**Background**

A start-up wants a desktop robotic hand that answers an outstretched fist with a fist bump. Its first ten units go to reception and office desks, where it will learn how people use them. It expects to change details from one unit to the next.

**Goals**

- It notices a hand held out in front of it, without touch or a button.
- It waits with a half-open hand and meets the bump with a closed fist. The fist is shut before the hand is fully out.
- The hand is adult-sized, 80 to 105 mm across the knuckles.
- The hand comes forward by at least 45 mm, within 1 s.
- Fully out, the fist reaches at least 180 mm ahead of the housing, with its centre 100 to 130 mm above the desk.
- An ordinary bump of 10 N does not shift the product on the desk.
- A hard bump of 30 N, straight back, does no damage.
- A finger caught in the closing hand is squeezed with less than 10 N.

**Constraints**

- Volume: 10 a year. A change must not wait for tooling.
- Housing, without the part that comes forward: at most 100 mm wide, 180 mm deep and 190 mm high, over everything that sticks out. Whole length at rest: under 400 mm.
- Mass: under 1.5 kg.
- Power: one rechargeable block of 9 V size (7.4 V, 26.5 × 17.5 × 48.5 mm), which the users already have. It lasts 10 hours of waiting, and the user can change it.
- Control: the start-up's program runs on a 5 V board of the Uno pattern, 68.6 × 53.3 mm. Travel and trigger distance can be changed after delivery.
- Use: dry indoor desks, 10 to 35 °C.
- The maker is a prototype workshop with milling, turning, sheet metal work, filament and resin printing, laser cutting, wood routing and an electronics bench. It has outside suppliers for castings, mouldings, springs, fasteners and electronics.

## Design

## What a bump asks of the machine

The hand must advance, close, take 30 N along the arm and go back. Its weight hangs far ahead of a small base, so the hand must be light and the heavy things sit low and to the rear. At ten a year, with changes expected, nearly every made piece should come straight from a drawing file.

| Question | Option | At the brief's limits | Result |
|---|---|---|---|
| Moving the arm | Swinging arm | At least 0.3 N m just to hold its weight | Loses |
| | Sliding forearm | The tower carries the weight | Chosen |
| Driving it | Crank | Travel per degree changes along the stroke and fades at its ends | Loses: travel is harder to set |
| | Rack and pinion | 54 mm takes 155°, an even 0.35 mm per degree | Chosen |
| Closing the hand | Five small servos in the palm | More weight out front, wires across the slide | Loses |
| | Cords tied straight to the tower | 54 mm of pull, but a finger needs about 20 | Jams the arm |
| | Cords with springs | The springs take the surplus | Chosen |

## A drawer that carries a hand

The tower is 89 × 139 × 165 mm. From the bottom up, it holds the controller, the servo and the forearm. The forearm is 78.2 mm wide and 33 mm high and slides like a drawer, with 0.8 mm play across and 0.6 mm in height.

Fully out, 60.7 mm of it stays inside. Arm and hand weigh about 0.3 kg, centred some 105 mm ahead of the tower, so the tail presses up with 0.31 N m / 0.061 m = 5 N. Waxed wood carries that without bearings. The height play lets the knuckles droop 0.6 × 190 / 60.7 = 1.9 mm, which is harmless here.

A block under the forearm runs in a slot of the shelf and stops the arm at both ends.

## One motor closes five digits

Each digit has a cord under its joints. The cord passes through the wrist to a spring, and a short second cord ties the spring to a plate on the tower. As the arm advances, the tower holds the cords back and the hand closes.

Each spring has 1.5 N initial tension and 0.05 N/mm. A finger takes about 20 mm of the stroke and the thumb 6 mm. The springs end at 1.5 + 0.05 × 34 = 3.2 N, and 3.9 N for the thumb. I estimate that the fist is shut after 30 to 40 mm of stroke. Poor cord friction could make that 49 mm.

Clear elastics over the joints open the hand again. Teeth in the palm stop the knuckles, and spurs on the tips stop the end joints. The cord's setting fixes the joint between them.

## Torque at the end of the stroke

The springs pull with 4 × 3.2 + 3.9 = 16.7 N, and the slide adds about 2.4 N. On the pinion's 20 mm pitch radius that is 19.1 × 0.020 = 0.38 N m, or about 0.41 with tooth losses.

A standard-size metal-geared servo gives 1.47 N m stalled at 5 V. I rate it at a third of that, 0.49 N m. A hard bump asks (30 + 16.7) × 0.020 = 0.93 N m, which is above the steady rating but below stall.

At 275°/s, 155° takes 0.56 s unloaded. With the end load acting all the way it would take about 0.8 s.

Rack and pinion have module 2.5 and are two plies, 10 mm, wide. At stall the tooth root sees roughly 73.5 / (10 × 2.5 × 0.3) = 10 MPa, while birch plywood breaks at about 30 MPa or more along and across its grain, and at roughly half that at 45°. The 16-tooth pinion is shifted by 0.3 module, which avoids undercut and thickens the roots.

## A light hand on one rod

The palm is 92 mm across the knuckles and hollow. Its shoulder seats on the forearm's front end, so a bump goes mostly into the wood in compression, and the three M3 wrist screws take little of it.

All four knuckles turn on one 4 mm stainless rod, held by five cheeks of the palm. With 30 N on the middle finger alone, over about 24.5 mm between cheek centres, its stress is (30 × 24.5 / 4) / 6.3 = 29 MPa, where 304 yields at about 200 MPa.

The other joints have two short pivots each, which leave the middle free for the cord.

## What each piece is made of

| Pieces | Material | Process | What it asks of the shape |
|---|---|---|---|
| Tower, shelves, inner frame, forearm, stop block, anchor plate, battery seat and keeper | 5 mm birch plywood | Laser cutting; the floor's two pockets are routed | Flat panels, tabs, slots with 0.2 mm play |
| Rack, pinion | Plywood, two layers each | Laser cutting | Coarse teeth, 0.4 mm backlash |
| Palm, digits, pivots, cord guide | PLA | Filament printing | Palm and digits lie on their backs, layers along them |
| Knuckle rod | Stainless steel 304 | Cut from rod, chamfered | Straight, 4 mm |

Moulds would make each change to the hand wait for tooling. PLA is stiff and keeps its shape at 35 °C.

Servo, controller, converter, ultrasonic sensor, switch, springs, washers, hook-and-loop tape and fasteners are bought.

## Ballast against the long reach

Nine steel washers above the lower shelf and one below it, on an M12 bolt, put about 0.3 kg at 110 mm behind the front edge. They add 0.3 × 9.81 × 0.110 = 0.32 N m against tipping. With the arm out the total is some 0.45 N m, so about 2 N pressing down on the fist would still tip a tower that merely stood there, and about 5 N would slide it.

Two strips of self-adhesive hook-and-loop tape, 70 × 16 mm and 2.5 mm thick when closed, therefore hold the floor to the desk, front and rear. They lie in pockets of that depth, so the tower still stands on its wood and doesn't rock on the tape. A 10 N bump loads their 22.4 cm² with 0.45 N/cm² in shear. A 30 N bump, 115 mm up, also pulls at the front strip, 127 mm ahead of the rear edge, with (30 × 0.115 − 1.2) / 0.127 = 18 N, or 1.6 N/cm², where 1.2 N m is the share of the product's weight. The tape is ordered for at least 5 N/cm² in shear and 3 N/cm² in pull. Its grip has to be tested with 30 N bumps and a hand leaning on the fist.

## Power without a moving wire

Every electrical part sits on the tower, so no wire crosses the slide. A 5 V, 3 A converter feeds servo, controller and sensor, which draw about 2 A with the servo stalled. The battery then gives an estimated 1.7 A of its 2 A. The slide switch cuts the battery lead and is the only stop.

Waiting with the processor always awake would take an estimated 0.06 A, which is just 10 hours with no bump at all. So the program lets the processor sleep for 60 ms between soundings of about 5 ms. That spares some 8 mA at 5 V, or 6 mA at the battery, and 0.6 / 0.054 = 11 hours. After 10 hours 0.06 Ah are left, enough for about 200 bumps of 0.55 A for 2 s.

## Putting it together and opening it again

1. Servo, pinion and inner frame are joined, then set between the shelves with the ballast.
2. The floor gets its boards and finished harness. Floor and frame enter the left side.
3. The forearm is lowered into mesh. The dry upper shelf, the top and the right side follow.
4. The hand is strung on the bench and screwed on. Each cord is then set and clamped from the rear.
5. Battery and back go on, and the tape goes into the floor's pockets. The program is loaded before the sensor is tacked over the USB socket.

Two screws free the back for battery and cords. The right side is held by hot-melt glue and comes off with a hair dryer, to reach servo and forearm.

## Verdicts

The model that follows doesn't have the push-only rack yet, and can't be released without it.

| Target | Verdict |
|---|---|
| Notices a hand | To be tested; distance set in the program |
| Half open, then shut before full reach | To be tested; estimate 30 to 40 of 54 mm |
| Hand 80–105 mm | Met: 92 mm |
| 45 mm within 1 s | Met by calculation: 54 mm in 0.56 to 0.8 s, plus a short ramp |
| Reach 180 mm, centre 100–130 mm high | Met: about 212 mm from the tower's front, 198 mm from the sensor's; centre at about 115 mm |
| Stays put at 10 N | To be tested: the strips see 10 / 22.4 = 0.45 N/cm² and are ordered for 5; without them it would slide at about 0.4 × 1.2 × 9.81 = 5 N |
| Hard bump, 30 N | To be tested: servo, teeth and rod hold by calculation, but printed fingers and glued joints are not proven |
| Squeeze under 10 N | Missed between palm and tower, as told below. Not shown between the fingers: a blocked cord reaches 1.5 + 0.05 × 54 = 4.2 N, but four can close on one finger, 17 N before leverage; the levers have to be worked out, then the squeeze tested |
| Housing 100 × 180 × 190 mm | Met: 89 × 158.5 × 165 mm with sensor and switch |
| Length under 400 mm | Met: about 339 mm |
| Under 1.5 kg | Met: about 1.2 kg |
| 10 hours waiting | To be tested: 0.6 Ah / an estimated 0.054 A gives 11 hours with the processor asleep between soundings, and bumps shorten it |
| Battery changed by the user | Met, with a hex key |
| 5 V board of the Uno pattern | Met: its 68.6 × 53.3 mm lie on a floor 79 mm wide inside |
| Settings changed later | Met, but the sensor must come off first |
| 10 a year, no tooling | Met |
| 10 to 35 °C | Met: PLA softens only near 55 °C |

Of two more weak spots I accept only the first. The servo has only 0.08 N m of steady reserve. The second is a need **missed**: at rest, 16 mm remain between palm and tower, and a thicker thumb laid there can be caught with the motor's full force. The rack must only push the arm out and leave the way back to the cords, which pull with 5 × 4.2 = 21 N at most, when every digit is blocked. A 20 mm thumb would stop the arm 4 mm before home, where they pull with at most 5 × (1.5 + 0.05 × 4) = 8.5 N, which is under 10 N. Still to be worked out are the rack's own guide, the face with which it pushes the forearm, and whether the cords draw the arm fully home, as they pull least over the last millimetres. The return then has to be tested.

design.py (build123d, millimetres) builds the pieces and their assembly, and ends with product, the parts list, where each made piece names the folder of its shop programs. Its other words: bodies: what moves as one, the first standing still; joins: how the copies of a body hold; joints: a tree, each at 0 in the pose drawn; holds_by: the pair that keeps a setting, or hand, or load; stops: copies that meet at the end of a range; couples: gears, screws, belts and cables; cables: drawn only; order: each copy with the way it comes from, and how far; show: about six seconds of the product at work; in_place: wound, tied or threaded where it sits; yearly: how many are made in a year; spec: the ratings, loads, sizes and flows of such a product; drives: what moves each axis; tools: tool points with their payload. Part 1 of 2:

FILE: design.py
"""A plywood tower, a forearm on a rack and pinion, and a printed hand that cords close."""

import math

from build123d import *


# Plywood
PLY = 5  # 5 mm birch plywood; each sheet is gauged before it is cut, and sanded down to size if it is over
PLAY = 0.2  # glue gap of one ply in its slot

# Tower
WIDTH, DEPTH, HEIGHT = 89, 139, 165
INNER = WIDTH - 2 * PLY
BACK_Y = DEPTH - PLY
LOWER_Z, MIDDLE_Z, UPPER_Z, TOP_Z = 33, 104.4, 143, HEIGHT - PLY  # undersides of the shelves and the top
BAY_Z = LOWER_Z + PLY  # floor of the drive bay
TAB = DEPTH / 5
HIGH_TAB = BACK_Y / 5
LOWER_TABS = [(0, TAB), (2 * TAB, 3 * TAB), (4 * TAB, BACK_Y)]
MIDDLE_TABS = [(0, TAB), (2 * TAB, 3 * TAB), (4 * TAB, DEPTH)]
UPPER_TABS = [(k * HIGH_TAB, (k + 1) * HIGH_TAB) for k in (0, 2, 4)]
TOP_TABS = [(k * HIGH_TAB, (k + 1) * HIGH_TAB) for k in (1, 3)]
BACK_TAB = HEIGHT / 6
BACK_TABS = [(0.5 * BACK_TAB, 1.5 * BACK_TAB), (2.5 * BACK_TAB, 3.5 * BACK_TAB), (4.5 * BACK_TAB, TOP_Z)]
REAR_TAB = (-HIGH_TAB / 2, HIGH_TAB / 2)  # across the middle of the back
UPRIGHT_X = 28  # inner faces
UPRIGHT_LENGTH = 90
UPRIGHT_FEET = LOWER_TABS[:2]
UPRIGHT_HEAD = (20, 88)
RECESS_Y = 14.2
RECESS_TAB = (48, 68)  # heights of its tabs in the uprights
RECESS_FOOT = (-14, 14)
RECESS_HOLE, RECESS_HOLE_D = (-22.5, 75.5), 3.7
NOTCH_WIDTH, NOTCH_DEPTH = 12.6, 6.6  # for the sensor's plug and wires
HARNESS_NOTCH = (0, 9, 106, DEPTH, 2)  # in the lower shelf, open to the rear, so that the finished harness is laid in
BACK_SCREW_X, BACK_SCREW_LENGTH, BACK_HOLE_D = 22.5, 12, 3.4  # the back comes off for battery and cords
BACK_SCREWS = [(BACK_SCREW_X, LOWER_Z + PLY / 2), (-BACK_SCREW_X, UPPER_Z + PLY / 2)]
NUT_Y, NUT_SLOT = BACK_Y - 3.6, (5.7, 2.6)  # an M3 nut is set with epoxy in a cross slot of each of those two shelves
BACK_PLAY, FINGER_HOLE = 0.3, (0, 80, 16)  # at each side of the back; in its middle, to draw it off squarely

# Servo and its plate; the case and the ear holes are those of a standard 40 x 20 servo
PLATE_X = -12
PLATE_END = 86
PLATE_NOSE = (74.5, 94.5)  # heights of its tab in the recessed panel
PLATE_TAB = (30, 78)  # into the shelves above and below
SERVO_X, SERVO_Y, SERVO_Z = PLATE_X + PLY, 44, 92  # the output's axis, at the underside of the ears
SERVO_LENGTH, SERVO_WIDTH, SERVO_UP, SERVO_DOWN = 40.4, 20, 10, 26.7
SERVO_AXIS = 10.1  # from the nearer end of the case
SERVO_MID = SERVO_LENGTH / 2 - SERVO_AXIS
SERVO_EARS, SERVO_EAR, SERVO_PITCH, SERVO_HOLE_D = 54.5, 2.5, (49.5, 10), 4.4
SERVO_ROOM = 0.5
GROMMET_D, GROMMET_LENGTH, LEAD_NOTCH = 4.4, 3, (3.5, 5)  # the notch, deep and wide, lets the lead through the plate
EYELET_D, EYELET_FLANGE, SMALL_SCREW_D, SMALL_PILOT_D = 6.5, 0.5, 2.2, 1.6  # tapping screws hold servo and pinion, without nuts
COLLAR_D, COLLAR_HEIGHT, SPLINE_D, SPLINE_HEIGHT, SPLINE_TEETH = 13, 1.6, 5.9, 3.8, 25
HORN_REACH, HORN_ARM, HORN_SCREW_R = 16, 2, 11
HORN_TOP = SERVO_UP + COLLAR_HEIGHT + SPLINE_HEIGHT + 1.2
LEAD_Z = 4 - SERVO_DOWN
SERVO_WINDOW = (24, 84, 80, 103)  # y and z of the uprights' opening: for the case on the left, for the screwdriver on the right

# Rack and pinion, two layers each
MODULE, TEETH, SHIFT, PRESSURE_ANGLE, BACKLASH = 2.5, 16, 0.3, 20, 0.4
PITCH_R = MODULE * TEETH / 2
GEAR_X = SERVO_X + HORN_TOP
PINION_BORE = 8
RACK_Z = SERVO_Z + PITCH_R + SHIFT * MODULE  # datum line
RACK_GAPS = range(-2, 9)  # counted from the gap over the pinion
RACK_ENDS = (21, 114)
RACK_TABS = [(32, 52), (78, 98)]
GEAR_WINDOW = (GEAR_X - 5, GEAR_X + 2 * PLY + 4.5, SERVO_Y - 21, SERVO_Y + 21)  # in the middle shelf, with room for the pinion's screw heads, and to draw it off its spline
STROKE = 54
SWING = math.degrees(STROKE / PITCH_R)
SERVO_PEAK, SERVO_RATED, SERVO_SPEED = 1.47, 0.49, 275  # at 5 V, of 2 N m and 0.16 s for 60 deg at 6.8 V; rated at a third of stall

# Forearm; its edges, the shelves and walls that guide it, and the teeth are sanded and waxed after gluing
ARM_WIDTH, ARM_HEIGHT = INNER - 0.8, UPPER_Z - MIDDLE_Z - PLY - 0.6  # with running play
ARM_INNER = ARM_WIDTH - 2 * PLY
ARM_FRONT, ARM_TAB = -48.5, 27.2
ARM_TAIL = ARM_FRONT + 6 * ARM_TAB
ARM_Z = MIDDLE_Z + PLY
ARM_TOP = ARM_Z + ARM_HEIGHT
DECK_Z = 126.4
CORD_Z = (DECK_Z + ARM_TOP) / 2  # middle of the cord way between deck and top
DECK_TABS = [(ARM_FRONT + k * ARM_TAB, ARM_FRONT + (k + 1) * ARM_TAB) for k in (0, 2, 4)]
ARM_TOP_TABS = [(a + ARM_TAB, b + ARM_TAB) for a, b in DECK_TABS]
STOP_X, STOP_ENDS, STOP_TAB, STOP_ROOM = -22.6, (88, 110), (93, 105), 0.5
WRIST_SCREWS, WRIST_HOLE_D = [(-23.5, -29), (0, -40), (23.5, -29)], 3.4
WASHER_T, NUT_DRIVER_D = 0.5, 10  # the nuts are reached through the deck

# Controller: outline, holes and headers of the Uno pattern; places are along its length and across from the jack's side
BOARD_LENGTH, BOARD_WIDTH, PCB = 68.6, 53.3, 1.6
BOARD_HOLES = [(13.97, 2.54), (15.24, 50.8), (66.04, 7.62), (66.04, 35.56)]
PIN_PITCH, HEADER_HEIGHT = 2.54, 8.5
POWER_ROW, ANALOG_ROW, HIGH_ROW, LOW_ROW = (27.94, 2.54), (50.8, 2.54), (18.8, 50.8), (45.72, 50.8)  # first pins
BOARD_Y, STANDOFF = 11, 6
BOARD_Z = PLY + STANDOFF
BOARD_SCREWS = [(BOARD_WIDTH / 2 - across, BOARD_Y + along) for along, across in BOARD_HOLES]
BOARD_SCREW_HOLE_D, BOARD_SCREW_HEAD_D = 2.7, 5.6
PIN, PIN_GRIP, PIN_LENGTH, WIRE_D = 0.64, 0.62, 5.5, 1.3

# Harness: converter and splitters on the floor, and two keyed sockets under the middle shelf, facing the back
CONVERTER_AT, CONVERTER_SIZE, CONVERTER_HOLES, CONVERTER_PADS = (-15.5, 93.5), (43, 21), [(-15, 8), (15, -8)], (39, 16)
CONVERTER_SCREWS = [(CONVERTER_AT[0] + x, CONVERTER_AT[1] + y) for x, y in CONVERTER_HOLES]
SPLITTER_XS, SPLITTER_Y, SPLITTER_SIZE = {"+": -31, "-": -36}, 60, (4, 16, 3)
STRIP_WAYS, STRIP_DEPTH, STRIP_HEIGHT, POWER_KEY, SIGNAL_KEY = 8, 7, 3.5, 0, 2  # the controller's two plugs, each as long as its header
SOCKET_XS, SOCKET_Y, SOCKET_LENGTH, SOCKET_DEPTH, SOCKET_WALL, PLUG_LENGTH = {"servo": 1, "switch": 20}, 108, 16, 9, 1.2, 14

# Sensor
SENSOR_WIDTH, SENSOR_HEIGHT, SENSOR_Z, SENSOR_HOLES = 50, 22.5, 27, (45, 18)
CAN_D, CAN_LENGTH, CAN_PITCH, CAN_Z, CAN_MOUTH_D, MESH_SINK = 16.5, 12.5, 26, 26.3, 13, 5
SENSOR_PIN_Z, PLUG_Y, PLUG_Z, SLEEVE_TOP, FERRULE, FERRULE_PITCH, LOOP_TOP = 35.7, 2.6, 38, 59, 3.5, 1.9, 70

# Battery (9 V block, 6LR61 size), switch and ballast at the rear
BATTERY_WIDTH, BATTERY_DEPTH, BATTERY_CASE, BATTERY_HEIGHT, BATTERY_TOTAL = 26.5, 17.5, 46.2, 48.5, 51.7
BATTERY_AT, BATTERY_ROOM, SEAT_RIM = (22.5, 108), 1, 6
KEEPER_Z, KEEPER_Y, KEEPER_WIDTH, KEEPER_TAB = PLY + BATTERY_TOTAL + 1, 102, 16, 10  # a tongue on the back, over the battery's clip
SWITCH_AT, SWITCH_BODY, SWITCH_PITCH, SWITCH_TRAVEL, SWITCH_HOLE_D = (-21, 95), (16, 8, 9), 26, 4, 2.7
SWITCH_FLANGE, SWITCH_TAG, SWITCH_TAG_PITCH, LEVER = 0.8, 4, 4.7, 4
BALLAST_AT, BALLAST_HOLE_D, BALLAST_D, BALLAST_T, BALLAST_COUNT = (-20, 110), 13, 37, 3, 10
FASTENER, FASTENER_YS, FASTENER_ROOM = (70, 16, 2.5), (12, 121), 1  # strips that hold the floor to the desk, flush in pockets of its underside, clear of its screws

# The tendons' way: through an eye at the wrist, over 5 mm from the axes of the wrist screws, and straight back to the anchor plate
LANES = {"Index": (17, 18.5), "Middle": (7.5, 7), "Ring": (-16.5, -4.5), "Little": (-30.5, -16), "Thumb": (30, 30)}  # x of the eye and of the anchor
GUIDE_LAP, GUIDE_SPIGOT, GUIDE_CHAMFER = 4, 3.5, 0.6  # the bar with the eyes straddles the palm's ribs and enters the forearm
ANCHOR_Y, ANCHOR_SPAN, ANCHOR_TOP, ANCHOR_TABS, ANCHOR_D = 120, (-24, 38), 140, [(-14, 0), (14, 28)], 2
CLAMP_Z, CLAMP_HOLE_D = 127, 3.4  # each cord's end is pinched under the washer of an M3 screw, whose nut is set with epoxy
SPRING_D, SPRING_WIRE, SPRING_BODY, SPRING_EYE, SPRING_GAP = 4.5, 0.5, 100, 1, 17  # close wound; the gap to the plate is room for setting

# Palm
PALM_TOP, PALM_THICK, PALM_EDGE = 147, 25, 2
PALM_LEFT, PALM_RIGHT, BALL_X = -47.5, 44.5, 57
TONGUE_X, TONGUE_Y, BALL_START, BALL_Y = 31.5, -16, -36, -55
KNUCKLE_Y, KNUCKLE_Z = -136, PALM_TOP - PALM_THICK / 2
KNUCKLE_LIP = 3  # the back of the hand ends this far behind the knuckles
WRIST_ROOM = 0.3
BACK_SKIN, PALM_SKIN, PALM_WALL, RIB, RIBS, SOCKET_R = 2, 1.5, 1.6, 1.2, (-24, -11, 1, 12), 7
STUB_X, STUB_LENGTH = 23.5, 18  # a short rib between the tendons of index and thumb carries the skin at the wrist
ROOM_X, ROOM_Y = 37, KNUCKLE_Y + 12  # front right corner of the hollow
EYE_X, EYE_Z = 2.5, 144.2  # two eyes for the elastic in the wall of each pocket
THUMB_EYE_D, THUMB_EYE_Z, LIP_CHAMFER = 2.6, 143.2, 1
BEAD_D, BEAD_AT, BEAD_TAIL, SPOT_D, SPOTS_AT = 4.6, (-2, -6), 6, 3.4, [(-10, -17), (10, -8)]  # hot glue on each finger's back and on the thumb's lug
KNOT_Y, KNOT_Z, KNOT_RIBS = -54, 140.5, {"Little": RIBS[0], "Ring": RIBS[1], "Middle": RIBS[2], "Index": RIBS[3]}  # the elastics are tied through the ribs
ROD_D, ROD_CHAMFER, ROD_SEAT_D, ROD_BORE_D, ROD_END = 4, 0.4, 4.15, 4.4, PALM_RIGHT - 1.4

# Digits: x, width, width at the knuckle, first length, middle length; then the flexion of the three joints
FINGERS = {"Index": (31.5, 19.5, 18, 36, 27.5), "Middle": (7.5, 21, 19, 39, 27.5), "Ring": (-16.5, 19.5, 18, 36, 27.5), "Little": (-38.5, 17, 13, 37.5, 21)}
POSE = {"Index": (-12, 70, 71), "Middle": (-10, 76, 84), "Ring": (-13, 71, 71), "Little": (-11, 69, 61), "Thumb": (-17, 77, 63)}
FIST = {"Index": (69, 90, 90), "Middle": (82, 90, 90), "Ring": (75, 90, 90), "Little": (75, 90, 90), "Thumb": (-17, 90, 90)}  # the index lies on the thumb, the others on the palm
FOLD = 90  # the most that a joint bends
FORK_R, TONGUE_R, TIP_LENGTH = 9, 8.2, 21.5
CHEEK, GAP, EDGE = 2.4, 0.4, 1.2
FORK_LIP, FORK_CORNER, TONGUE_LIP, SHOULDER_LIP, LIP_THICK = 2.8, 2, 5, 6.5, 3.6
PIVOT_D, PIVOT_HEAD_D, PIVOT_HEAD, PIVOT_SEAT_D, PIVOT_BORE_D, PIVOT_RING_D = 6, 8, 0.8, 6.1, 6.4, 9.4
CORD_D, CORD_WAY_D, CORD_DROP = 1.6, 2.8, 4.5
BASE_DROP, PALM_DROP = 5.8, 9.5  # at the knuckle the tendon runs lower, for a longer lever
ELASTIC_D, ELASTIC_WAY_D, ELASTIC_SINK = 0.6, 1.6, 2
HEEL_AT, HEEL_ANGLE, HEEL_WIDTH, HEEL_REACH = (5.2, 3.2), 58, 2.6, 5  # a tooth in each knuckle pocket, on which the open finger rests
SPUR_REACH, SPUR_THICK, SPUR_ROOM = 2.4, 3, 6.5  # two spurs on each tip rest on ledges inside its fork, and so set its open angle
TIE_HOLE_D, TIE_INSET = 2, 4  # in the back of each segment, from its lips
THUMB_AT, THUMB_ANGLE, THUMB_Z = (38.3, -89.7), 36, 131.7  # middle of its pocket's back wall; its way, forward of +x
THUMB_WIDTH, THUMB_FORK_R, THUMB_TONGUE_R, LUG_LENGTH, THUMB_LENGTH, THUMB_TIP_LENGTH = 25.5, 10, 9.2, 32.5, 24, 21.5
LUG_KEY, LUG_KEY_DROP = (8, 6, 10), 3  # wide, deep, high
DENT, DENT_AT = (7, 2, 1), (6, -9)  # two shallow dents across the thumb's back

UP = (Align.CENTER, Align.CENTER, Align.MIN)
DOWN = (Align.CENTER, Align.CENTER, Align.MAX)


def patches(spans, play=0):
    """Rectangles (x0, x1, y0, y1): tabs, or with play their slots."""
    with BuildSketch() as sketch:
        for x0, x1, y0, y1 in spans:
            with Locations(((x0 + x1) / 2, (y0 + y1) / 2)):
                Rectangle(x1 - x0 + play, y1 - y0 + play)
    return sketch.sketch


def both_sides(inner, spans):
    """Tabs or slots one ply wide, left and right, outside that half width."""
    return [(x, x + PLY, a, b) for x in (-inner - PLY, inner) for a, b in spans]


def panel(spans, slots=(), windows=(), holes=()):
    """A plywood panel, lying flat: its field with tabs, less slots, windows and round holes (x, y, d)."""
    with BuildPart() as part:
        with BuildSketch():
            add(patches(spans))
            if slots:
                add(patches(slots, PLAY), mode=Mode.SUBTRACT)
            for x0, x1, y0, y1, corner in windows:
                with Locations(((x0 + x1) / 2, (y0 + y1) / 2)):
                    if corner:
                        RectangleRounded(x1 - x0, y1 - y0, corner, mode=Mode.SUBTRACT)
                    else:
                        Rectangle(x1 - x0, y1 - y0, mode=Mode.SUBTRACT)
            for x, y, d in holes:
                with Locations((x, y)):
                    Circle(d / 2, mode=Mode.SUBTRACT)
        extrude(amount=PLY)
    return part.part


def shelf_spans(tabs):
    return [(-INNER / 2, INNER / 2, 0, BACK_Y), *both_sides(INNER / 2, tabs)]


def around(centre, width, height, corner=0):
    return (centre[0] - width / 2, centre[0] + width / 2, centre[1] - height / 2, centre[1] + height / 2, corner)


def nut_slot(x):
    """A cross slot in a shelf's rear edge, for a screw of the back and its nut."""
    shank = (x - BACK_HOLE_D / 2, x + BACK_HOLE_D / 2, DEPTH - BACK_SCREW_LENGTH - 1, DEPTH, 0)
    return [shank, around((x, NUT_Y - NUT_SLOT[1] / 2), *NUT_SLOT)]


BATTERY_POCKET = around(BATTERY_AT, BATTERY_DEPTH + BATTERY_ROOM, BATTERY_WIDTH + BATTERY_ROOM, 2)
SERVO_SCREWS = [(SERVO_Y + SERVO_MID + a * SERVO_PITCH[0] / 2, SERVO_Z + b * SERVO_PITCH[1] / 2) for a in (-1, 1) for b in (-1, 1)]
KEEPER_SLOT = (BATTERY_AT[0] - KEEPER_TAB / 2, BATTERY_AT[0] + KEEPER_TAB / 2)
SWITCH_SCREWS = [(SWITCH_AT[0] + side * SWITCH_PITCH / 2, SWITCH_AT[1]) for side in (-1, 1)]


def make_side():
    rows = [(0, LOWER_TABS), (LOWER_Z, LOWER_TABS), (MIDDLE_Z, MIDDLE_TABS), (UPPER_Z, UPPER_TABS), (TOP_Z, TOP_TABS)]
    slots = [(a, b, z, z + PLY) for z, tabs in rows for a, b in tabs] + [(BACK_Y, DEPTH, a, b) for a, b in BACK_TABS]
    return panel([(0, DEPTH, 0, HEIGHT)], slots)


def make_bottom():
    with BuildPart() as bottom:
        add(panel([*shelf_spans(LOWER_TABS), (*REAR_TAB, BACK_Y, DEPTH)]))
        with Locations(*[Location((x, y, 0), (180, 0, 0)) for x, y in BOARD_SCREWS + CONVERTER_SCREWS]):
            CounterSinkHole(BOARD_SCREW_HOLE_D / 2, BOARD_SCREW_HEAD_D / 2, counter_sink_angle=90)
        with Locations(*[(0, y, 0) for y in FASTENER_YS]):
            Box(FASTENER[0] + FASTENER_ROOM, FASTENER[1] + FASTENER_ROOM, FASTENER[2], align=UP, mode=Mode.SUBTRACT)
    return bottom.part


def make_lower_shelf():
    slots = [*both_sides(UPRIGHT_X, UPRIGHT_FEET), (*RECESS_FOOT, RECESS_Y, RECESS_Y + PLY), (PLATE_X, SERVO_X, *PLATE_TAB)]
    notch = (-NOTCH_WIDTH / 2, NOTCH_WIDTH / 2, -1, NOTCH_DEPTH, 0)
    return panel(shelf_spans(LOWER_TABS), slots, [notch, BATTERY_POCKET, HARNESS_NOTCH, *nut_slot(BACK_SCREW_X)], [(*BALLAST_AT, BALLAST_HOLE_D)])


def make_middle_shelf():
    slots = [*both_sides(UPRIGHT_X, [UPRIGHT_HEAD]), (PLATE_X, SERVO_X, *PLATE_TAB), *[(a, b, ANCHOR_Y, ANCHOR_Y + PLY) for a, b in ANCHOR_TABS]]
    track = (STOP_X - STOP_ROOM, STOP_X + PLY + STOP_ROOM, STOP_ENDS[0] - STROKE - PLAY, STOP_ENDS[1] + PLAY, 0)
    return panel([*shelf_spans(MIDDLE_TABS), (*REAR_TAB, BACK_Y, DEPTH)], slots, [track, (*GEAR_WINDOW, 2)])


def make_upper_shelf():
    return panel(shelf_spans(UPPER_TABS), windows=nut_slot(-BACK_SCREW_X))


def make_top():
    return panel([*shelf_spans(TOP_TABS), (*REAR_TAB, BACK_Y, DEPTH)])


def make_back():
    spans = [(BACK_PLAY - INNER / 2, INNER / 2 - BACK_PLAY, 0, HEIGHT), *[(-WIDTH / 2, WIDTH / 2, a, b) for a, b in BACK_TABS]]
    slots = [*[(*REAR_TAB, z, z + PLY) for z in (0, MIDDLE_Z, TOP_Z)], (*KEEPER_SLOT, KEEPER_Z, KEEPER_Z + PLY)]
    windows = [around(SWITCH_AT, SWITCH_BODY[0] + 0.4, SWITCH_BODY[1] + 0.4)]
    holes = [FINGER_HOLE, *[(x, z, SWITCH_HOLE_D) for x, z in SWITCH_SCREWS], *[(x, z, BACK_HOLE_D) for x, z in BACK_SCREWS]]
    return panel(spans, slots, windows, holes)


def make_battery_keeper():
    return panel([(BATTERY_AT[0] - KEEPER_WIDTH / 2, BATTERY_AT[0] + KEEPER_WIDTH / 2, KEEPER_Y, BACK_Y), (*KEEPER_SLOT, BACK_Y, DEPTH)])


def make_anchor_plate():
    spans = [(*ANCHOR_SPAN, ARM_Z, ANCHOR_TOP), *[(a, b, MIDDLE_Z, ARM_Z) for a, b in ANCHOR_TABS]]
    return panel(spans, holes=[(x, z, d) for _, x in LANES.values() for z, d in ((CORD_Z, ANCHOR_D), (CLAMP_Z, CLAMP_HOLE_D))])


def make_upright():
    spans = [(0, UPRIGHT_LENGTH, BAY_Z, MIDDLE_Z), *[(a, b, LOWER_Z, BAY_Z) for a, b in UPRIGHT_FEET], (*UPRIGHT_HEAD, MIDDLE_Z, ARM_Z - PLAY)]
    return panel(spans, [(RECESS_Y, RECESS_Y + PLY, *RECESS_TAB)], [(*SERVO_WINDOW, 2)])


def make_recessed_panel():
    spans = [(-UPRIGHT_X, UPRIGHT_X, BAY_Z, MIDDLE_Z), *both_sides(UPRIGHT_X, [RECESS_TAB]), (*RECESS_FOOT, LOWER_Z, BAY_Z)]
    return panel(spans, [(PLATE_X, SERVO_X, *PLATE_NOSE)], holes=[(*RECESS_HOLE, RECESS_HOLE_D)])


def make_servo_plate():
    spans = [(RECESS_Y + PLY, PLATE_END, BAY_Z, MIDDLE_Z), (RECESS_Y, RECESS_Y + PLY, *PLATE_NOSE), (*PLATE_TAB, LOWER_Z, ARM_Z - PLAY)]
    window = around((SERVO_Y + SERVO_MID, SERVO_Z), SERVO_LENGTH + SERVO_ROOM, SERVO_WIDTH + SERVO_ROOM)
    notch = around((window[0], SERVO_Z), 2 * LEAD_NOTCH[0], LEAD_NOTCH[1], 2.4)
    return panel(spans, windows=[window, notch], holes=[(y, z, SMALL_PILOT_D) for y, z in SERVO_SCREWS])


def make_battery_seat():
    x0, x1, y0, y1, _ = BATTERY_POCKET
    return panel([(x0 - SEAT_RIM, x1 + SEAT_RIM, y0 - SEAT_RIM, y1 + SEAT_RIM)], windows=[BATTERY_POCKET])


def make_forearm_side():
    slots = [(a, b, DECK_Z, DECK_Z + PLY) for a, b in DECK_TABS] + [(a, b, ARM_TOP - PLY, ARM_TOP) for a, b in ARM_TOP_TABS]
    return panel([(ARM_FRONT, ARM_TAIL, ARM_Z, ARM_TOP)], slots)


def make_forearm_top():
    spans = [(-ARM_INNER / 2, ARM_INNER / 2, ARM_FRONT, ARM_TAIL), *both_sides(ARM_INNER / 2, ARM_TOP_TABS)]
    return panel(spans, holes=[(x, y, WRIST_HOLE_D) for x, y in WRIST_SCREWS])


def make_forearm_deck():
    spans = [(-ARM_INNER / 2, ARM_INNER / 2, ARM_FRONT, ARM_TAIL), *both_sides(ARM_INNER / 2, DECK_TABS)]
    slots = [(GEAR_X - PLAY / 2, GEAR_X + 2 * PLY + PLAY / 2, a, b) for a, b in RACK_TABS] + [(STOP_X, STOP_X + PLY, *STOP_TAB)]
    return panel(spans, slots, holes=[(x, y, NUT_DRIVER_D) for x, y in WRIST_SCREWS])


def make_cord_guide():
    """A bar with five eyes, standing on the end that enters the forearm."""
    length, high = GUIDE_SPIGOT + GUIDE_LAP, ARM_TOP - DECK_Z - 2 * PLY
    with BuildPart() as guide:
        Box(ARM_INNER - GAP, high - GAP, length, align=UP)
        chamfer(guide.edges().group_by(Axis.Z)[0], GUIDE_CHAMFER / 2)
        with Locations(*[(x, 0, length) for x, _ in LANES.values()]):
            Hole(CORD_WAY_D / 2)
        chamfer(guide.edges().filter_by(GeomType.CIRCLE).group_by(Axis.Z)[-1], GUIDE_CHAMFER)
        with Locations(*[(x, 0, GUIDE_SPIGOT) for x in (*RIBS, STUB_X)]):
            Box(RIB + GAP, high, GUIDE_LAP, align=UP, mode=Mode.SUBTRACT)
    return guide.part


def make_stop_block():
    return panel([(*STOP_ENDS, MIDDLE_Z + 0.5, DECK_Z), (*STOP_TAB, DECK_Z, DECK_Z + PLY)])


def make_rack():
    pitch, slope = math.pi * MODULE, math.tan(math.radians(PRESSURE_ANGLE))
    half = pitch / 4 + BACKLASH / 4  # of a gap, on the datum line
    tip, root = -MODULE, 1.25 * MODULE
    with BuildPart() as rack:
        with BuildSketch():
            add(patches([(*RACK_ENDS, RACK_Z + tip, DECK_Z), *[(a, b, DECK_Z, DECK_Z + PLY) for a, b in RACK_TABS]]))
            with Locations(*[(SERVO_Y + k * pitch, RACK_Z) for k in RACK_GAPS]):
                Polygon((-half + tip * slope, tip), (half - tip * slope, tip), (half - root * slope, root), (-half + root * slope, root), align=None, mode=Mode.SUBTRACT)
        extrude(amount=PLY)
    return rack.part


def flank(radius, side):
    """A point of the pinion's involute, on the tooth that points along +x."""
    alpha = math.radians(PRESSURE_ANGLE)
    half = (MODULE * (math.pi / 2 + 2 * SHIFT * math.tan(alpha)) - BACKLASH / 2) / (2 * PITCH_R)
    roll = math.acos(min(PITCH_R * math.cos(alpha) / radius, 1))
    turn = half + math.tan(alpha) - alpha - math.tan(roll) + roll
    return radius * math.cos(turn), side * radius * math.sin(turn)


def make_pinion():
    base, root, tip = PITCH_R * math.cos(math.radians(PRESSURE_ANGLE)), PITCH_R + (SHIFT - 1.25) * MODULE, PITCH_R + (SHIFT + 1) * MODULE
    with BuildSketch() as tooth:
        with BuildLine():
            Polyline(flank(base, -1), flank(root - 1, -1), flank(root - 1, 1), flank(base, 1))
            for side in (-1, 1):
                ThreePointArc(flank(base, side), flank((base + tip) / 2, side), flank(tip, side))
            Line(flank(tip, -1), flank(tip, 1))
        make_face()
    with BuildPart() as pinion:
        with BuildSketch():
            Circle(root)
            with PolarLocations(0, TEETH):
                add(tooth.sketch)
            Circle(PINION_BORE / 2, mode=Mode.SUBTRACT)  # clears the horn's screw
            with PolarLocations(HORN_SCREW_R, 4):
                Circle(SMALL_PILOT_D / 2, mode=Mode.SUBTRACT)
        extrude(amount=PLY)
    return pinion.part


# A digit's segment turns about x at its origin, points along -y and has its back up.
def bar(length, radius, width):
    """A blank with round ends and eased edges."""
    with BuildPart() as part:
        with BuildSketch(Plane.YZ):
            with Locations((-length / 2, 0)):
                SlotCenterToCenter(length, 2 * radius)
        extrude(amount=width / 2, both=True)
        fillet([edge for face in part.faces().filter_by(Axis.X) for edge in face.edges()], EDGE)
    return part.part


def swing_room(y, way, radius, lip):
    """Side view of the room in which a round end at y folds through a right angle; the segment lies on toward way."""
    far = 2 * radius
    with BuildSketch(Plane.YZ) as room:
        with Locations((y, 0)):
            Circle(radius)
        add(patches([(*sorted((y - way * far, y + way * lip)), -far, far), (*sorted((y, y + way * radius)), -far, 0)]))
    return room.sketch


def tongue_room(y, way, radius, fork_radius, width):
    """What is cut from a round end to leave two inner cheeks: the shoulders, the cord's pocket and the pivots' bores."""
    outer = width / 2 - CHEEK - GAP
    lip, wall = TONGUE_LIP * way, (radius + 1) * way
    with BuildPart() as room:
        for side in (-1, 1):
            extrude(Pos(side * outer, 0, 0) * swing_room(y, way, fork_radius + GAP, SHOULDER_LIP), amount=2 * CHEEK, dir=(side, 0, 0))
        with BuildSketch(Plane.YZ):
            with Locations((y, 0)):
                corners = [(-wall, -radius - 1), (wall, -radius - 1), (wall, radius - LIP_THICK), (lip, radius - LIP_THICK), (lip, radius + 1), (-wall, radius + 1)]
                Polygon(*corners[::way], align=None)
        extrude(amount=outer - CHEEK, both=True)
        with BuildSketch(Plane.YZ):
            with Locations((y, 0)):
                Circle(PIVOT_BORE_D / 2)
        extrude(amount=width / 2, both=True)
    return room.part


def cord_ways(start, end, radius, ties, drop=CORD_DROP):
    """The tendon's bore under the axes, from y = start to end; over them tie holes and a bore, at whose mouths the elastics are knotted."""
    with BuildPart() as ways:
        with BuildSketch(Plane.XZ.offset(-start)):
            with Locations((0, -drop)):
                Circle(CORD_WAY_D / 2)
            with Locations((0, radius - ELASTIC_SINK)):
                Circle(ELASTIC_WAY_D / 2)
        extrude(amount=start - end)
        with Locations(*[(0, y, radius - ELASTIC_SINK - 1) for y in ties]):
            Cylinder(TIE_HOLE_D / 2, 2 * ELASTIC_SINK, align=UP)
    return ways.part


def heel(width):
    """The tooth of the palm that the open finger rests on, as it stands in the finger's slot."""
    way = Vector(1, 0).rotate(Axis.Z, HEEL_ANGLE)
    tip, root, back = Vector(HEEL_AT) - way, Vector(HEEL_AT) + way * HEEL_REACH, TONGUE_R + 2
    with BuildPart() as tooth:
        with BuildSketch(Plane.YZ):
            Polygon((tip.X, tip.Y), (back, 0), (back, root.Y), (root.X, root.Y), align=None)
        extrude(amount=width / 2, both=True)
    return tooth.part


def first_segment(finger):
    _, width, root_width, length, _ = FINGERS[finger]
    wall = TONGUE_R + 1
    with BuildPart() as segment:
        add(bar(length, TONGUE_R, root_width))
        add(tongue_room(-length, 1, TONGUE_R, FORK_R, width), mode=Mode.SUBTRACT)
        add(cord_ways(BEAD_AT[1], -length, TONGUE_R, [BEAD_AT[1] - 1, TONGUE_LIP + TIE_INSET - length], BASE_DROP), mode=Mode.SUBTRACT)
        with Locations((0, 0, ROD_BORE_D / 2 + 1)):
            Box(CORD_WAY_D + 1, 2 * wall, 2 * wall, align=DOWN, mode=Mode.SUBTRACT)  # the tendon passes under the rod
        add(heel(CORD_WAY_D + 1), mode=Mode.SUBTRACT)
        with BuildSketch(Plane.YZ):
            Circle(ROD_BORE_D / 2)
        extrude(amount=width, both=True, mode=Mode.SUBTRACT)
    return segment.part


def spurs(radius, width, top=0, play=0):
    """On the rims of a tongue's cheeks, as they lie in the fork at rest; with a top and play, their room in the fork's web."""
    middle = width / 2 - CHEEK - GAP - CHEEK / 2
    with BuildPart() as pair:
        with BuildSketch(*[Plane.YZ.offset(side * middle) for side in (-1, 1)]):
            Circle(radius + SPUR_REACH + play)
            add(patches([(radius / 2, 2 * radius, -SPUR_THICK, top)]), mode=Mode.INTERSECT)
        extrude(amount=CHEEK / 2 + play, both=True)
    return pair.part


def fork_segment(width, length, radius, tongue_radius):
    with BuildPart() as segment:
        add(bar(length, radius, width))
        for y, way in ((0, -1), (-length, 1)):
            extrude(swing_room(y, way, tongue_radius + GAP, FORK_LIP - FORK_CORNER), amount=width / 2 - CHEEK, both=True, mode=Mode.SUBTRACT)
            with BuildSketch():
                with Locations((0, y)):
                    RectangleRounded(width - 2 * CHEEK, 2 * FORK_LIP, FORK_CORNER)
            extrude(amount=radius, mode=Mode.SUBTRACT)
            with Locations(*[Location((side * width / 2, y, 0), (0, side * 90, 0)) for side in (-1, 1)]):
                CounterBoreHole(PIVOT_SEAT_D / 2, PIVOT_RING_D / 2, PIVOT_HEAD, CHEEK + GAP)
        add(Pos(0, -length, 0) * spurs(tongue_radius, width, SPUR_ROOM, GAP), mode=Mode.SUBTRACT)
        add(cord_ways(0, -length, radius, [-FORK_LIP - TIE_INSET, FORK_LIP + TIE_INSET - length]), mode=Mode.SUBTRACT)
    return segment.part


def tip_segment(width, length, radius, fork_radius, rest):
    tie = -TONGUE_LIP - TIE_INSET
    with BuildPart() as segment:
        add(bar(length, radius, width))
        add(tongue_room(0, -1, radius, fork_radius, width), mode=Mode.SUBTRACT)
        add(Rot(-rest, 0, 0) * spurs(radius, width))
        add(cord_ways(0, -length + 2, radius, [tie]), mode=Mode.SUBTRACT)
        with Locations((0, -length + 2, CORD_WAY_D - CORD_DROP)):
            Cylinder(CORD_WAY_D, radius, align=DOWN, mode=Mode.SUBTRACT)  # the tendon's knot lies in the pad
    return segment.part


def make_finger_base():
    return first_segment("Index")


def make_long_finger_base():
    return first_segment("Middle")


def make_little_finger_base():
    return first_segment("Little")


def finger_fork(finger):
    return fork_segment(FINGERS[finger][1], FINGERS[finger][4], FORK_R, TONGUE_R)


def make_finger_fork():
    return finger_fork("Index")


def make_long_finger_fork():
    return finger_fork("Middle")


def make_little_finger_fork():
    return finger_fork("Little")


def finger_tip(finger):
    return tip_segment(FINGERS[finger][1], TIP_LENGTH, TONGUE_R, FORK_R, POSE[finger][2])


def make_finger_tip():
    return finger_tip("Index")


def make_long_finger_tip():
    return finger_tip("Middle")


def make_little_finger_tip():
    return finger_tip("Little")


THUMB_SEAT = Location((*THUMB_AT, THUMB_Z), (0, 0, 90 - THUMB_ANGLE))
LUG_TILT = Rot(POSE["Thumb"][0], 0, 0)


def make_thumb_lug():
    with BuildPart() as lug:
        add(bar(LUG_LENGTH, THUMB_TONGUE_R, THUMB_WIDTH))
        split(bisect_by=Plane((0, 0, 0), z_dir=Vector(0, -1, 0).rotate(Axis.X, -POSE["Thumb"][0])), keep=Keep.TOP)  # seats on the pocket's wall
        with Locations(LUG_TILT.inverse() * Pos(0, 0, -LUG_KEY_DROP)):
            Box(LUG_KEY[0], 2 * LUG_KEY[1], LUG_KEY[2])
        add(tongue_room(-LUG_LENGTH, 1, THUMB_TONGUE_R, THUMB_FORK_R, THUMB_WIDTH), mode=Mode.SUBTRACT)
        add(cord_ways(2 * LUG_KEY[1], -LUG_LENGTH, THUMB_TONGUE_R, [TONGUE_LIP + TIE_INSET - LUG_LENGTH]), mode=Mode.SUBTRACT)
    return lug.part


def make_thumb_fork():
    with BuildPart() as segment:
        add(fork_segment(THUMB_WIDTH, THUMB_LENGTH, THUMB_FORK_R, THUMB_TONGUE_R))
        with Locations(*[(side * DENT_AT[0], DENT_AT[1], THUMB_FORK_R) for side in (-1, 1)]):
            Box(*DENT, align=DOWN, mode=Mode.SUBTRACT)
    return segment.part


def make_thumb_tip():
    return tip_segment(THUMB_WIDTH, THUMB_TIP_LENGTH, THUMB_TONGUE_R, THUMB_FORK_R, POSE["Thumb"][2])


def make_pivot():
    with BuildPart() as pivot:
        Cylinder(PIVOT_HEAD_D / 2, PIVOT_HEAD, align=UP)
        Cylinder(PIVOT_D / 2, 2 * CHEEK + GAP, align=UP)
        chamfer(pivot.edges().sort_by(Axis.Z)[-1], 0.4)
    return pivot.part


def make_knuckle_rod():
    with BuildPart() as rod:
        Cylinder(ROD_D / 2, ROD_END - PALM_LEFT, align=UP)
        chamfer(rod.edges().filter_by(GeomType.CIRCLE), ROD_CHAMFER)
    return rod.part


def palm_room():
    """The hollow of the palm: cells between thin ribs, open to the wrist, in which the cords run."""
    left = PALM_LEFT + PALM_WALL
    with BuildPart() as room:
        with BuildSketch(Plane.XY.offset(PALM_TOP - PALM_THICK + PALM_SKIN)):
            add(patches([(left, ROOM_X, ROOM_Y, THUMB_AT[1]), (left, 0, ROOM_Y, ARM_FRONT - 2 * PALM_WALL), (-ARM_INNER / 2, ARM_INNER / 2, ROOM_Y, ARM_FRONT)]))
            add(patches([(x - RIB / 2, x + RIB / 2, ROOM_Y, ARM_FRONT) for x in RIBS]), mode=Mode.SUBTRACT)
            add(patches([(STUB_X - RIB / 2, STUB_X + RIB / 2, ARM_FRONT - STUB_LENGTH, ARM_FRONT)]), mode=Mode.SUBTRACT)
            with Locations(Location(THUMB_AT, 90 - THUMB_ANGLE) * Pos(0, LUG_KEY[1] + PALM_WALL)):  # the thumb's socket, rounded to clear the index tendon
                RectangleRounded(THUMB_WIDTH + 2 * PALM_WALL, 2 * LUG_LENGTH, SOCKET_R, align=(Align.CENTER, Align.MAX), mode=Mode.SUBTRACT)
        extrude(amount=PALM_THICK - PALM_SKIN - BACK_SKIN)
    return room.part


def make_palm():
    low = PALM_TOP - PALM_THICK
    with BuildPart() as ball:  # the ball of the thumb
        with BuildSketch(Plane.XY.offset(low)):
            add(patches([(0, BALL_X, THUMB_AT[1], TONGUE_Y)]))
        extrude(amount=PALM_THICK)
        fillet(ball.edges().filter_by(Axis.Y).group_by(Axis.X)[-1], PALM_EDGE)
    with BuildPart() as palm:
        with BuildSketch(Plane.YZ.offset(PALM_LEFT)):
            add(patches([(KNUCKLE_Y, TONGUE_Y, low, PALM_TOP)]))
            with Locations((KNUCKLE_Y, KNUCKLE_Z)):
                Circle(PALM_THICK / 2)
        extrude(amount=PALM_RIGHT - PALM_LEFT)
        fillet([edge for face in palm.faces().filter_by(Axis.X) for edge in face.edges() if edge.center().Y < TONGUE_Y - 1], PALM_EDGE)
        add(ball.part)
        with BuildSketch(Plane.XY.offset(low)):
            Polygon((TONGUE_X, 0), (TONGUE_X, BALL_START), (BALL_X, BALL_Y), (BALL_X, 0), align=None)
        extrude(amount=PALM_THICK, mode=Mode.SUBTRACT)
        with BuildSketch(Plane.XY.offset(low)):  # the forearm's end seats here, under the tongue
            add(patches([(-ARM_WIDTH / 2 - WRIST_ROOM, ARM_WIDTH / 2 + WRIST_ROOM, ARM_FRONT, 0)]))
        extrude(amount=ARM_TOP - low, mode=Mode.SUBTRACT)
        add(palm_room(), mode=Mode.SUBTRACT)
        with Locations(*[(x, y, PALM_TOP) for x, y in WRIST_SCREWS]):
            Hole(WRIST_HOLE_D / 2)
        for finger, (x, _, width, _, _) in FINGERS.items():
            extrude(Pos(x, 0, KNUCKLE_Z) * swing_room(KNUCKLE_Y, 1, TONGUE_R + GAP, KNUCKLE_LIP), amount=width / 2 + GAP, both=True, mode=Mode.SUBTRACT)
            with BuildSketch(Plane.YZ.offset(x)):  # the pocket's lip is bevelled
                with Locations((KNUCKLE_Y + KNUCKLE_LIP, PALM_TOP)):
                    RegularPolygon(LIP_CHAMFER, 4)
            extrude(amount=width / 2 + GAP, both=True, mode=Mode.SUBTRACT)
            add(frames(finger)[0] * heel(HEEL_WIDTH))
            with BuildSketch(Plane.XZ.offset(-KNUCKLE_Y)):
                with Locations((x, KNUCKLE_Z - PALM_DROP)):
                    Circle(CORD_WAY_D / 2)
                with Locations((x - EYE_X, EYE_Z), (x + EYE_X, EYE_Z)):
                    Circle(ELASTIC_WAY_D / 2 - 0.1)
            extrude(amount=KNUCKLE_Y - ROOM_Y, mode=Mode.SUBTRACT)
            with Locations(Location((KNOT_RIBS[finger], KNOT_Y, KNOT_Z), (0, 90, 0))):
                Cylinder(TIE_HOLE_D / 2, 2 * RIB, mode=Mode.SUBTRACT)
        with BuildSketch(Plane.YZ.offset(PALM_LEFT)):
            with Locations((KNUCKLE_Y, KNUCKLE_Z)):
                Circle(ROD_SEAT_D / 2)
        extrude(amount=ROD_END - PALM_LEFT, mode=Mode.SUBTRACT)
        with Locations(THUMB_SEAT):
            Box(THUMB_WIDTH + PLAY, LUG_LENGTH, 2 * PALM_THICK, align=(Align.CENTER, Align.MAX, Align.CENTER), mode=Mode.SUBTRACT)
            with Locations((0, 0, -LUG_KEY_DROP)):
                Box(LUG_KEY[0] + GAP, 2 * LUG_KEY[1] + GAP, LUG_KEY[2] + GAP, mode=Mode.SUBTRACT)
                Box(LUG_KEY[0] / 2, 4 * LUG_KEY[1], LUG_KEY[2], mode=Mode.SUBTRACT)  # the thumb's tendon passes here
            with Locations(*[Location((side * EYE_X, 0, THUMB_EYE_Z - THUMB_Z), (90, 0, 0)) for side in (-1, 1)]):
                Cylinder(THUMB_EYE_D / 2, 2 * (LUG_KEY[1] + PALM_WALL) + GAP, mode=Mode.SUBTRACT)
        with BuildSketch(Plane(THUMB_SEAT * Location((0, 0, PALM_TOP - PALM_EDGE - THUMB_Z), (90, 0, 0)))):  # the sides of the thumb's pocket blend into the back
            Rectangle(THUMB_WIDTH + PLAY + 2 * PALM_EDGE, 2 * PALM_EDGE, align=(Align.CENTER, Align.MIN))
            with GridLocations(THUMB_WIDTH + PLAY + 2 * PALM_EDGE, 0, 2, 1):
                Circle(PALM_EDGE, mode=Mode.SUBTRACT)
        extrude(amount=LUG_LENGTH, mode=Mode.SUBTRACT)
    return palm.part


def frames(digit):
    """The places of a digit's three segments."""
    if digit == "Thumb":
        first, lengths = THUMB_SEAT * LUG_TILT, (LUG_LENGTH, THUMB_LENGTH)
    else:
        first, lengths = Location((FINGERS[digit][0], KNUCKLE_Y, KNUCKLE_Z), (POSE[digit][0], 0, 0)), FINGERS[digit][3:]
    second = first * Location((0, -lengths[0], 0), (POSE[digit][1], 0, 0))
    return first, second, second * Location((0, -lengths[1], 0), (POSE[digit][2], 0, 0))


def pivot_places(digit):
    width = THUMB_WIDTH if digit == "Thumb" else FINGERS[digit][1]
    return [frame * Location((side * width / 2, 0, 0), (0, -side * 90, 0)) for frame in frames(digit)[1:] for side in (-1, 1)]


def lengthwise(x):
    """The place of a panel that stands along y, from x to one ply further."""
    return Plane.YZ.offset(x).location


def crosswise(y):
    """The place of a panel that stands along x, from y to one ply further."""
    return Plane.XZ.offset(-y - PLY).location


# Bought parts
def make_servo_case():
    with BuildPart() as case:
        with Locations((-SERVO_MID, 0, -SERVO_DOWN)):
            Box(SERVO_LENGTH, SERVO_WIDTH, SERVO_UP + SERVO_DOWN, align=UP)
        fillet(case.edges().filter_by(Axis.Z), 1)
        for z in (5, -17.5):  # seams between lid, middle and floor
            with BuildSketch(Plane.XY.offset(z)):
                with Locations((-SERVO_MID, 0)):
                    Rectangle(SERVO_LENGTH + 1, SERVO_WIDTH + 1)
                    RectangleRounded(SERVO_LENGTH - 0.5, SERVO_WIDTH - 0.5, 0.8, mode=Mode.SUBTRACT)
            extrude(amount=0.3, mode=Mode.SUBTRACT)
        with BuildSketch():
            with Locations((-SERVO_MID, 0)):
                RectangleRounded(SERVO_EARS, SERVO_WIDTH, 1.6)
                with GridLocations(*SERVO_PITCH, 2, 2):
                    Circle(SERVO_HOLE_D / 2, mode=Mode.SUBTRACT)
        extrude(amount=SERVO_EAR)
        with BuildSketch(Plane.XY.offset(SERVO_UP)):
            Circle(COLLAR_D / 2)
            with Locations((-8.5, 0)):
                Circle(5)
        extrude(amount=COLLAR_HEIGHT)
        with Locations((0, 0, SERVO_UP - 4)):
            Cylinder(SPLINE_D / 2 + 0.05, 4 + COLLAR_HEIGHT, align=UP, mode=Mode.SUBTRACT)
        with Locations((-SERVO_MID, 0, -SERVO_DOWN)):
            with GridLocations(SERVO_LENGTH - 5, SERVO_WIDTH - 5, 2, 2):
                Cylinder(1.7, 0.6, align=UP, mode=Mode.SUBTRACT)  # the four case screws
        with Locations(Location((SERVO_AXIS, 0, LEAD_Z), (0, 90, 0))):
            Cylinder(GROMMET_D / 2, GROMMET_LENGTH, align=UP)
        fillet(case.edges().filter_by(GeomType.CIRCLE).filter_by(lambda edge: abs(edge.center().X - SERVO_AXIS - GROMMET_LENGTH) < 0.01), 1.2)
        with Locations((SERVO_AXIS + GROMMET_LENGTH, 0, LEAD_Z)):
            Box(2, 2 * GROMMET_D, WIRE_D + 0.2, mode=Mode.SUBTRACT)  # where the lead comes out
    return case.part


def make_servo_eyelet():
    with BuildPart() as eyelet:
        Cylinder(EYELET_D / 2, EYELET_FLANGE, align=UP)
        Cylinder(SERVO_HOLE_D / 2 - 0.05, SERVO_EAR - 0.1, align=DOWN)
        Hole(SMALL_SCREW_D / 2 + 0.1)
    return eyelet.part


def make_servo_output():
    top = SERVO_UP + COLLAR_HEIGHT + SPLINE_HEIGHT
    with BuildPart() as output:
        with Locations((0, 0, SERVO_UP - 4)):
            Cylinder(SPLINE_D / 2, top - SERVO_UP + 4, align=UP)
        with Locations((0, 0, top)):
            with PolarLocations(SPLINE_D / 2, SPLINE_TEETH):
                Box(0.6, 0.3, SPLINE_HEIGHT - 0.4, align=DOWN, mode=Mode.SUBTRACT)
            Hole(1.5, 6)
    return output.part


def make_servo_horn():
    low, seat = SERVO_UP + COLLAR_HEIGHT + 0.5, SERVO_UP + COLLAR_HEIGHT + SPLINE_HEIGHT
    with BuildPart() as horn:
        with BuildSketch(Plane.XY.offset(HORN_TOP - HORN_ARM)):
            with PolarLocations(0, 2, angular_range=180):
                SlotOverall(2 * HORN_REACH, 6)
            with PolarLocations(HORN_SCREW_R, 4):
                Circle(SMALL_SCREW_D / 2 + 0.1, mode=Mode.SUBTRACT)  # opened up for the pinion's screws
        extrude(amount=HORN_ARM)
        with Locations((0, 0, low)):
            Cylinder(4.4, HORN_TOP - low, align=UP)
            Cylinder(PINION_BORE / 2 - 0.1, HORN_TOP - low + 1.5, align=UP)  # centres the pinion
            Cylinder(SPLINE_D / 2, seat - low, align=UP, mode=Mode.SUBTRACT)
            with PolarLocations(SPLINE_D / 2, SPLINE_TEETH):
                Box(0.5, 0.26, seat - low, align=UP)
        with Locations((0, 0, HORN_TOP + 1.5)):
            CounterBoreHole(1.6, 3, 1.5)
    return horn.part

def on_board(along, across, turn=0):
    """The place of a part on the controller, whose x runs from its sockets to its far end."""
    return Location((BOARD_WIDTH / 2, BOARD_Y, BOARD_Z), (0, 0, 90)) * Location((along, across, PCB), (0, 0, turn))


def make_controller_board():
    with BuildPart() as board:
        with BuildSketch(Plane.XY.offset(-PCB)):
            short = BOARD_LENGTH - PIN_PITCH
            Polygon((0, 0), (short, 0), (short, 2.5), (BOARD_LENGTH, 5), (BOARD_LENGTH, 38), (short, 40.5), (short, 51.8), (64.5, BOARD_WIDTH), (0, BOARD_WIDTH), align=None)
            with Locations(*BOARD_HOLES):
                Circle(1.6, mode=Mode.SUBTRACT)
        extrude(amount=PCB)
    return board.part


def make_controller_jack():
    with BuildPart() as jack:  # barrel socket 5.5 x 2.1
        with BuildSketch(Plane.YZ):
            with Locations((0, 6.5)):
                Circle(4)
            add(patches([(-4.4, 4.4, 0, 6.5)]))
        extrude(amount=13.3)
        Box(3.5, 9, 11, align=(Align.MIN, Align.CENTER, Align.MIN))
        with Locations(Location((0, 0, 6.5), (0, 90, 0))):
            Cylinder(3.2, 9.5, align=UP, mode=Mode.SUBTRACT)
    return jack.part


def make_controller_jack_pin():
    with BuildPart() as pin:
        Cylinder(1, 8, align=UP)
        fillet(pin.edges().sort_by(Axis.Z)[-1], 0.8)
    return pin.part


def make_controller_usb():
    with BuildPart() as usb:  # USB type B
        Box(16, 12, 11, align=(Align.MIN, Align.CENTER, Align.MIN))
        with BuildSketch(Plane.YZ):
            Polygon((-4.2, 1.6), (4.2, 1.6), (4.2, 7.9), (2.7, 9.4), (-2.7, 9.4), (-4.2, 7.9), align=None)
            with Locations((0, 5.5)):
                Rectangle(5.6, 3.2, mode=Mode.SUBTRACT)
        extrude(amount=9, mode=Mode.SUBTRACT)
    return usb.part


def header(ways):
    with BuildPart() as strip:
        with Locations(((ways - 1) * PIN_PITCH / 2, 0, 0)):
            Box(ways * PIN_PITCH, PIN_PITCH, HEADER_HEIGHT, align=UP)
        with Locations(*[(k * PIN_PITCH, 0, HEADER_HEIGHT) for k in range(ways)]):
            Box(PIN_GRIP, PIN_GRIP, PIN_LENGTH + 1, align=DOWN, mode=Mode.SUBTRACT)
    return strip.part


def make_controller_header_6():
    return header(6)


def make_controller_header_8():
    return header(8)


def make_controller_header_10():
    return header(10)


def chip(length, width, height, legs, pitch):
    with BuildPart() as body:
        Box(length, width, height, align=UP)
        chamfer(body.edges().group_by(Axis.Z)[-1], 0.3)
        with GridLocations(pitch, width, legs, 2):
            Box(pitch / 2.5, 2, 0.6 * height, align=UP)
    return body.part


def make_controller_processor():
    return chip(35.5, 7.5, 7, 14, PIN_PITCH)


def make_controller_regulator():
    return chip(6.5, 3.5, 1.7, 3, 2.3)


def make_controller_usb_chip():
    return chip(5, 4, 1, 4, 1.1)


def make_controller_capacitor():
    with BuildPart() as can:
        Box(6.6, 6.6, 1, align=UP)
        Cylinder(3.15, 5.6, align=UP)
        fillet(can.edges().sort_by(Axis.Z)[-1], 0.4)
    return can.part


def make_crystal():
    with BuildPart() as crystal:
        with BuildSketch():
            SlotOverall(11, 4.5)
        extrude(amount=3.5)
        fillet(crystal.edges().group_by(Axis.Z)[-1], 0.5)
    return crystal.part


def make_controller_button():
    with BuildPart() as button:
        Box(6, 6, 2.6, align=UP)
        Cylinder(1.6, 3.6, align=UP)
    return button.part


def make_sensor_board():
    with BuildPart() as board:
        with BuildSketch():
            RectangleRounded(SENSOR_WIDTH, SENSOR_HEIGHT, 2)
            with GridLocations(*SENSOR_HOLES, 2, 2):
                Circle(1.2, mode=Mode.SUBTRACT)
            with Locations(*[(k * PIN_PITCH, SENSOR_PIN_Z - SENSOR_Z) for k in (-1, 0, 1)]):
                Rectangle(PIN, PIN, mode=Mode.SUBTRACT)
        extrude(amount=PCB)
    return board.part


def make_sensor_can():
    with BuildPart() as can:
        Cylinder(CAN_D / 2, CAN_LENGTH, align=UP)
        fillet(can.edges().sort_by(Axis.Z)[-1], 0.7)
        with Locations((0, 0, CAN_LENGTH)):
            Hole(CAN_MOUTH_D / 2, MESH_SINK + 0.5)
    return can.part


def make_sensor_mesh():
    with BuildPart() as mesh:
        Cylinder(CAN_MOUTH_D / 2, 0.5, align=UP)
    return mesh.part


def make_sensor_pin():
    with BuildPart() as pin:  # through the board, then up into the plug
        with BuildSketch(Plane.YZ):
            add(patches([(-PCB - 1, PLUG_Y + PIN / 2, -PIN / 2, PIN / 2), (PLUG_Y - PIN / 2, PLUG_Y + PIN / 2, 0, PLUG_Z - SENSOR_PIN_Z + PIN_LENGTH)]))
        extrude(amount=PIN / 2, both=True)
        with Locations(Location((0, -PCB, 0), (90, 0, 0))):
            Cone(1, 0.55, 0.8, align=UP)  # solder
    return pin.part


def make_sensor_chip():
    return chip(8.7, 3.9, 1.6, 7, 1.2)


def make_sensor_plug():
    high = SLEEVE_TOP - PLUG_Z
    with BuildPart() as plug:  # a three-way socket in heat-shrink sleeve
        for z, width, depth in ((0, 8.6, 3.5), (11, 8.8, 3.6), (12.5, 7.4, 3.2), (high, 6.4, 2.6)):
            with BuildSketch(Plane.XY.offset(z)):
                RectangleRounded(width, depth, 1)
        loft(ruled=True)
        with GridLocations(PIN_PITCH, 0, 3, 1):
            Box(PIN_GRIP, PIN_GRIP, PIN_LENGTH + 1, align=UP, mode=Mode.SUBTRACT)
    return plug.part


def make_ferrule():
    with BuildPart() as ferrule:
        Cylinder(FERRULE_PITCH / 2 - 0.02, FERRULE, align=UP)
        Hole(WIRE_D / 2 + 0.05)
    return ferrule.part


def make_converter_board():
    with BuildPart() as board:
        with BuildSketch(Plane.XY.offset(-PCB)):
            Rectangle(*CONVERTER_SIZE)
            with Locations(*CONVERTER_HOLES):
                Circle(1.5, mode=Mode.SUBTRACT)
            with GridLocations(*CONVERTER_PADS, 2, 2):
                Circle(WIRE_D / 2 + 0.05, mode=Mode.SUBTRACT)
        extrude(amount=PCB)
    return board.part


def make_converter_coil():
    with BuildPart() as coil:
        Box(10, 10, 5, align=UP)
        fillet(coil.edges().filter_by(Axis.Z), 1.5)
    return coil.part


def make_converter_chip():
    return chip(4.9, 3.9, 1.6, 4, 1.27)


def make_converter_capacitor():
    with BuildPart() as can:
        Box(8.3, 8.3, 1, align=UP)
        Cylinder(4, 8, align=UP)
        fillet(can.edges().sort_by(Axis.Z)[-1], 0.4)
    return can.part


def make_splitter():
    with BuildPart() as splitter:  # four wires soldered together, two at each end, in a shrunk sleeve
        Box(*SPLITTER_SIZE)
        fillet(splitter.edges().filter_by(Axis.Y), 0.8)
    return splitter.part


def make_power_pin():
    with BuildPart() as pin:  # up from the header, then out toward +y, where its wire is soldered on
        with BuildSketch(Plane.YZ):
            add(patches([(-PIN / 2, PIN / 2, -PIN_LENGTH, STRIP_HEIGHT / 2), (-PIN / 2, STRIP_DEPTH - PIN_PITCH / 2, (STRIP_HEIGHT - PIN) / 2, (STRIP_HEIGHT + PIN) / 2)]))
        extrude(amount=PIN / 2, both=True)
    return pin.part


def make_signal_pin():
    return make_power_pin()


def strip_pins(key):
    """The places of a strip's pins. It is keyed: one pin is pulled out, and stops its hole in the header."""
    return [Pos((k - (STRIP_WAYS - 1) / 2) * PIN_PITCH, 0, 0) for k in range(STRIP_WAYS) if k != key]


def strip_plug(key):
    with BuildPart() as plug:  # the carrier of an angled pin strip, in its sleeve
        with Locations((0, (STRIP_DEPTH - PIN_PITCH) / 2, 0)):
            Box(STRIP_WAYS * PIN_PITCH, STRIP_DEPTH, STRIP_HEIGHT, align=UP)
        fillet(plug.edges().filter_by(Axis.X).group_by(Axis.Z)[-1], 1)
        with Locations(*strip_pins(key)):
            add(make_power_pin(), mode=Mode.SUBTRACT)
    return plug.part


def make_power_plug():
    return strip_plug(POWER_KEY)


def make_signal_plug():
    return strip_plug(SIGNAL_KEY)


def keyed_outline(ways, play=0):
    """Section of a lead's plug: two bevelled corners let it in one way only."""
    with BuildSketch() as outline:
        Rectangle(ways * PIN_PITCH + play, PIN_PITCH + play)
        chamfer(outline.vertices().group_by(Axis.Y)[-1], 0.8)
    return outline.sketch


def lead_socket(ways):
    with BuildPart() as socket:
        Box(ways * PIN_PITCH + 2 * SOCKET_WALL, PIN_PITCH + 2 * SOCKET_WALL, SOCKET_LENGTH, align=DOWN)
        extrude(keyed_outline(ways, 0.2), amount=-SOCKET_DEPTH, mode=Mode.SUBTRACT)
        with Locations((0, 0, -SOCKET_DEPTH)):
            with GridLocations(PIN_PITCH, 0, ways, 1):
                Box(PIN, PIN, PIN_LENGTH, align=UP)
    return socket.part


def lead_plug(ways):
    with BuildPart() as plug:
        extrude(keyed_outline(ways), amount=PLUG_LENGTH)
        with GridLocations(PIN_PITCH, 0, ways, 1):
            Box(PIN_GRIP, PIN_GRIP, PIN_LENGTH + 1, align=UP, mode=Mode.SUBTRACT)
    return plug.part


def make_servo_socket():
    return lead_socket(3)


def make_servo_plug():
    return lead_plug(3)


def make_switch_socket():
    return lead_socket(2)


def make_switch_plug():
    return lead_plug(2)


def make_tendon_spring():
    with BuildPart() as spring:
        Cylinder(SPRING_D / 2, SPRING_BODY, align=UP)
        Hole(SPRING_D / 2 - SPRING_WIRE)
        with BuildSketch(Plane.XZ):
            with Locations((0, -SPRING_EYE), (0, SPRING_BODY + SPRING_EYE)):
                Circle(SPRING_D / 2)
                Circle(SPRING_D / 2 - SPRING_WIRE, mode=Mode.SUBTRACT)
        extrude(amount=SPRING_WIRE / 2, both=True)
    return spring.part
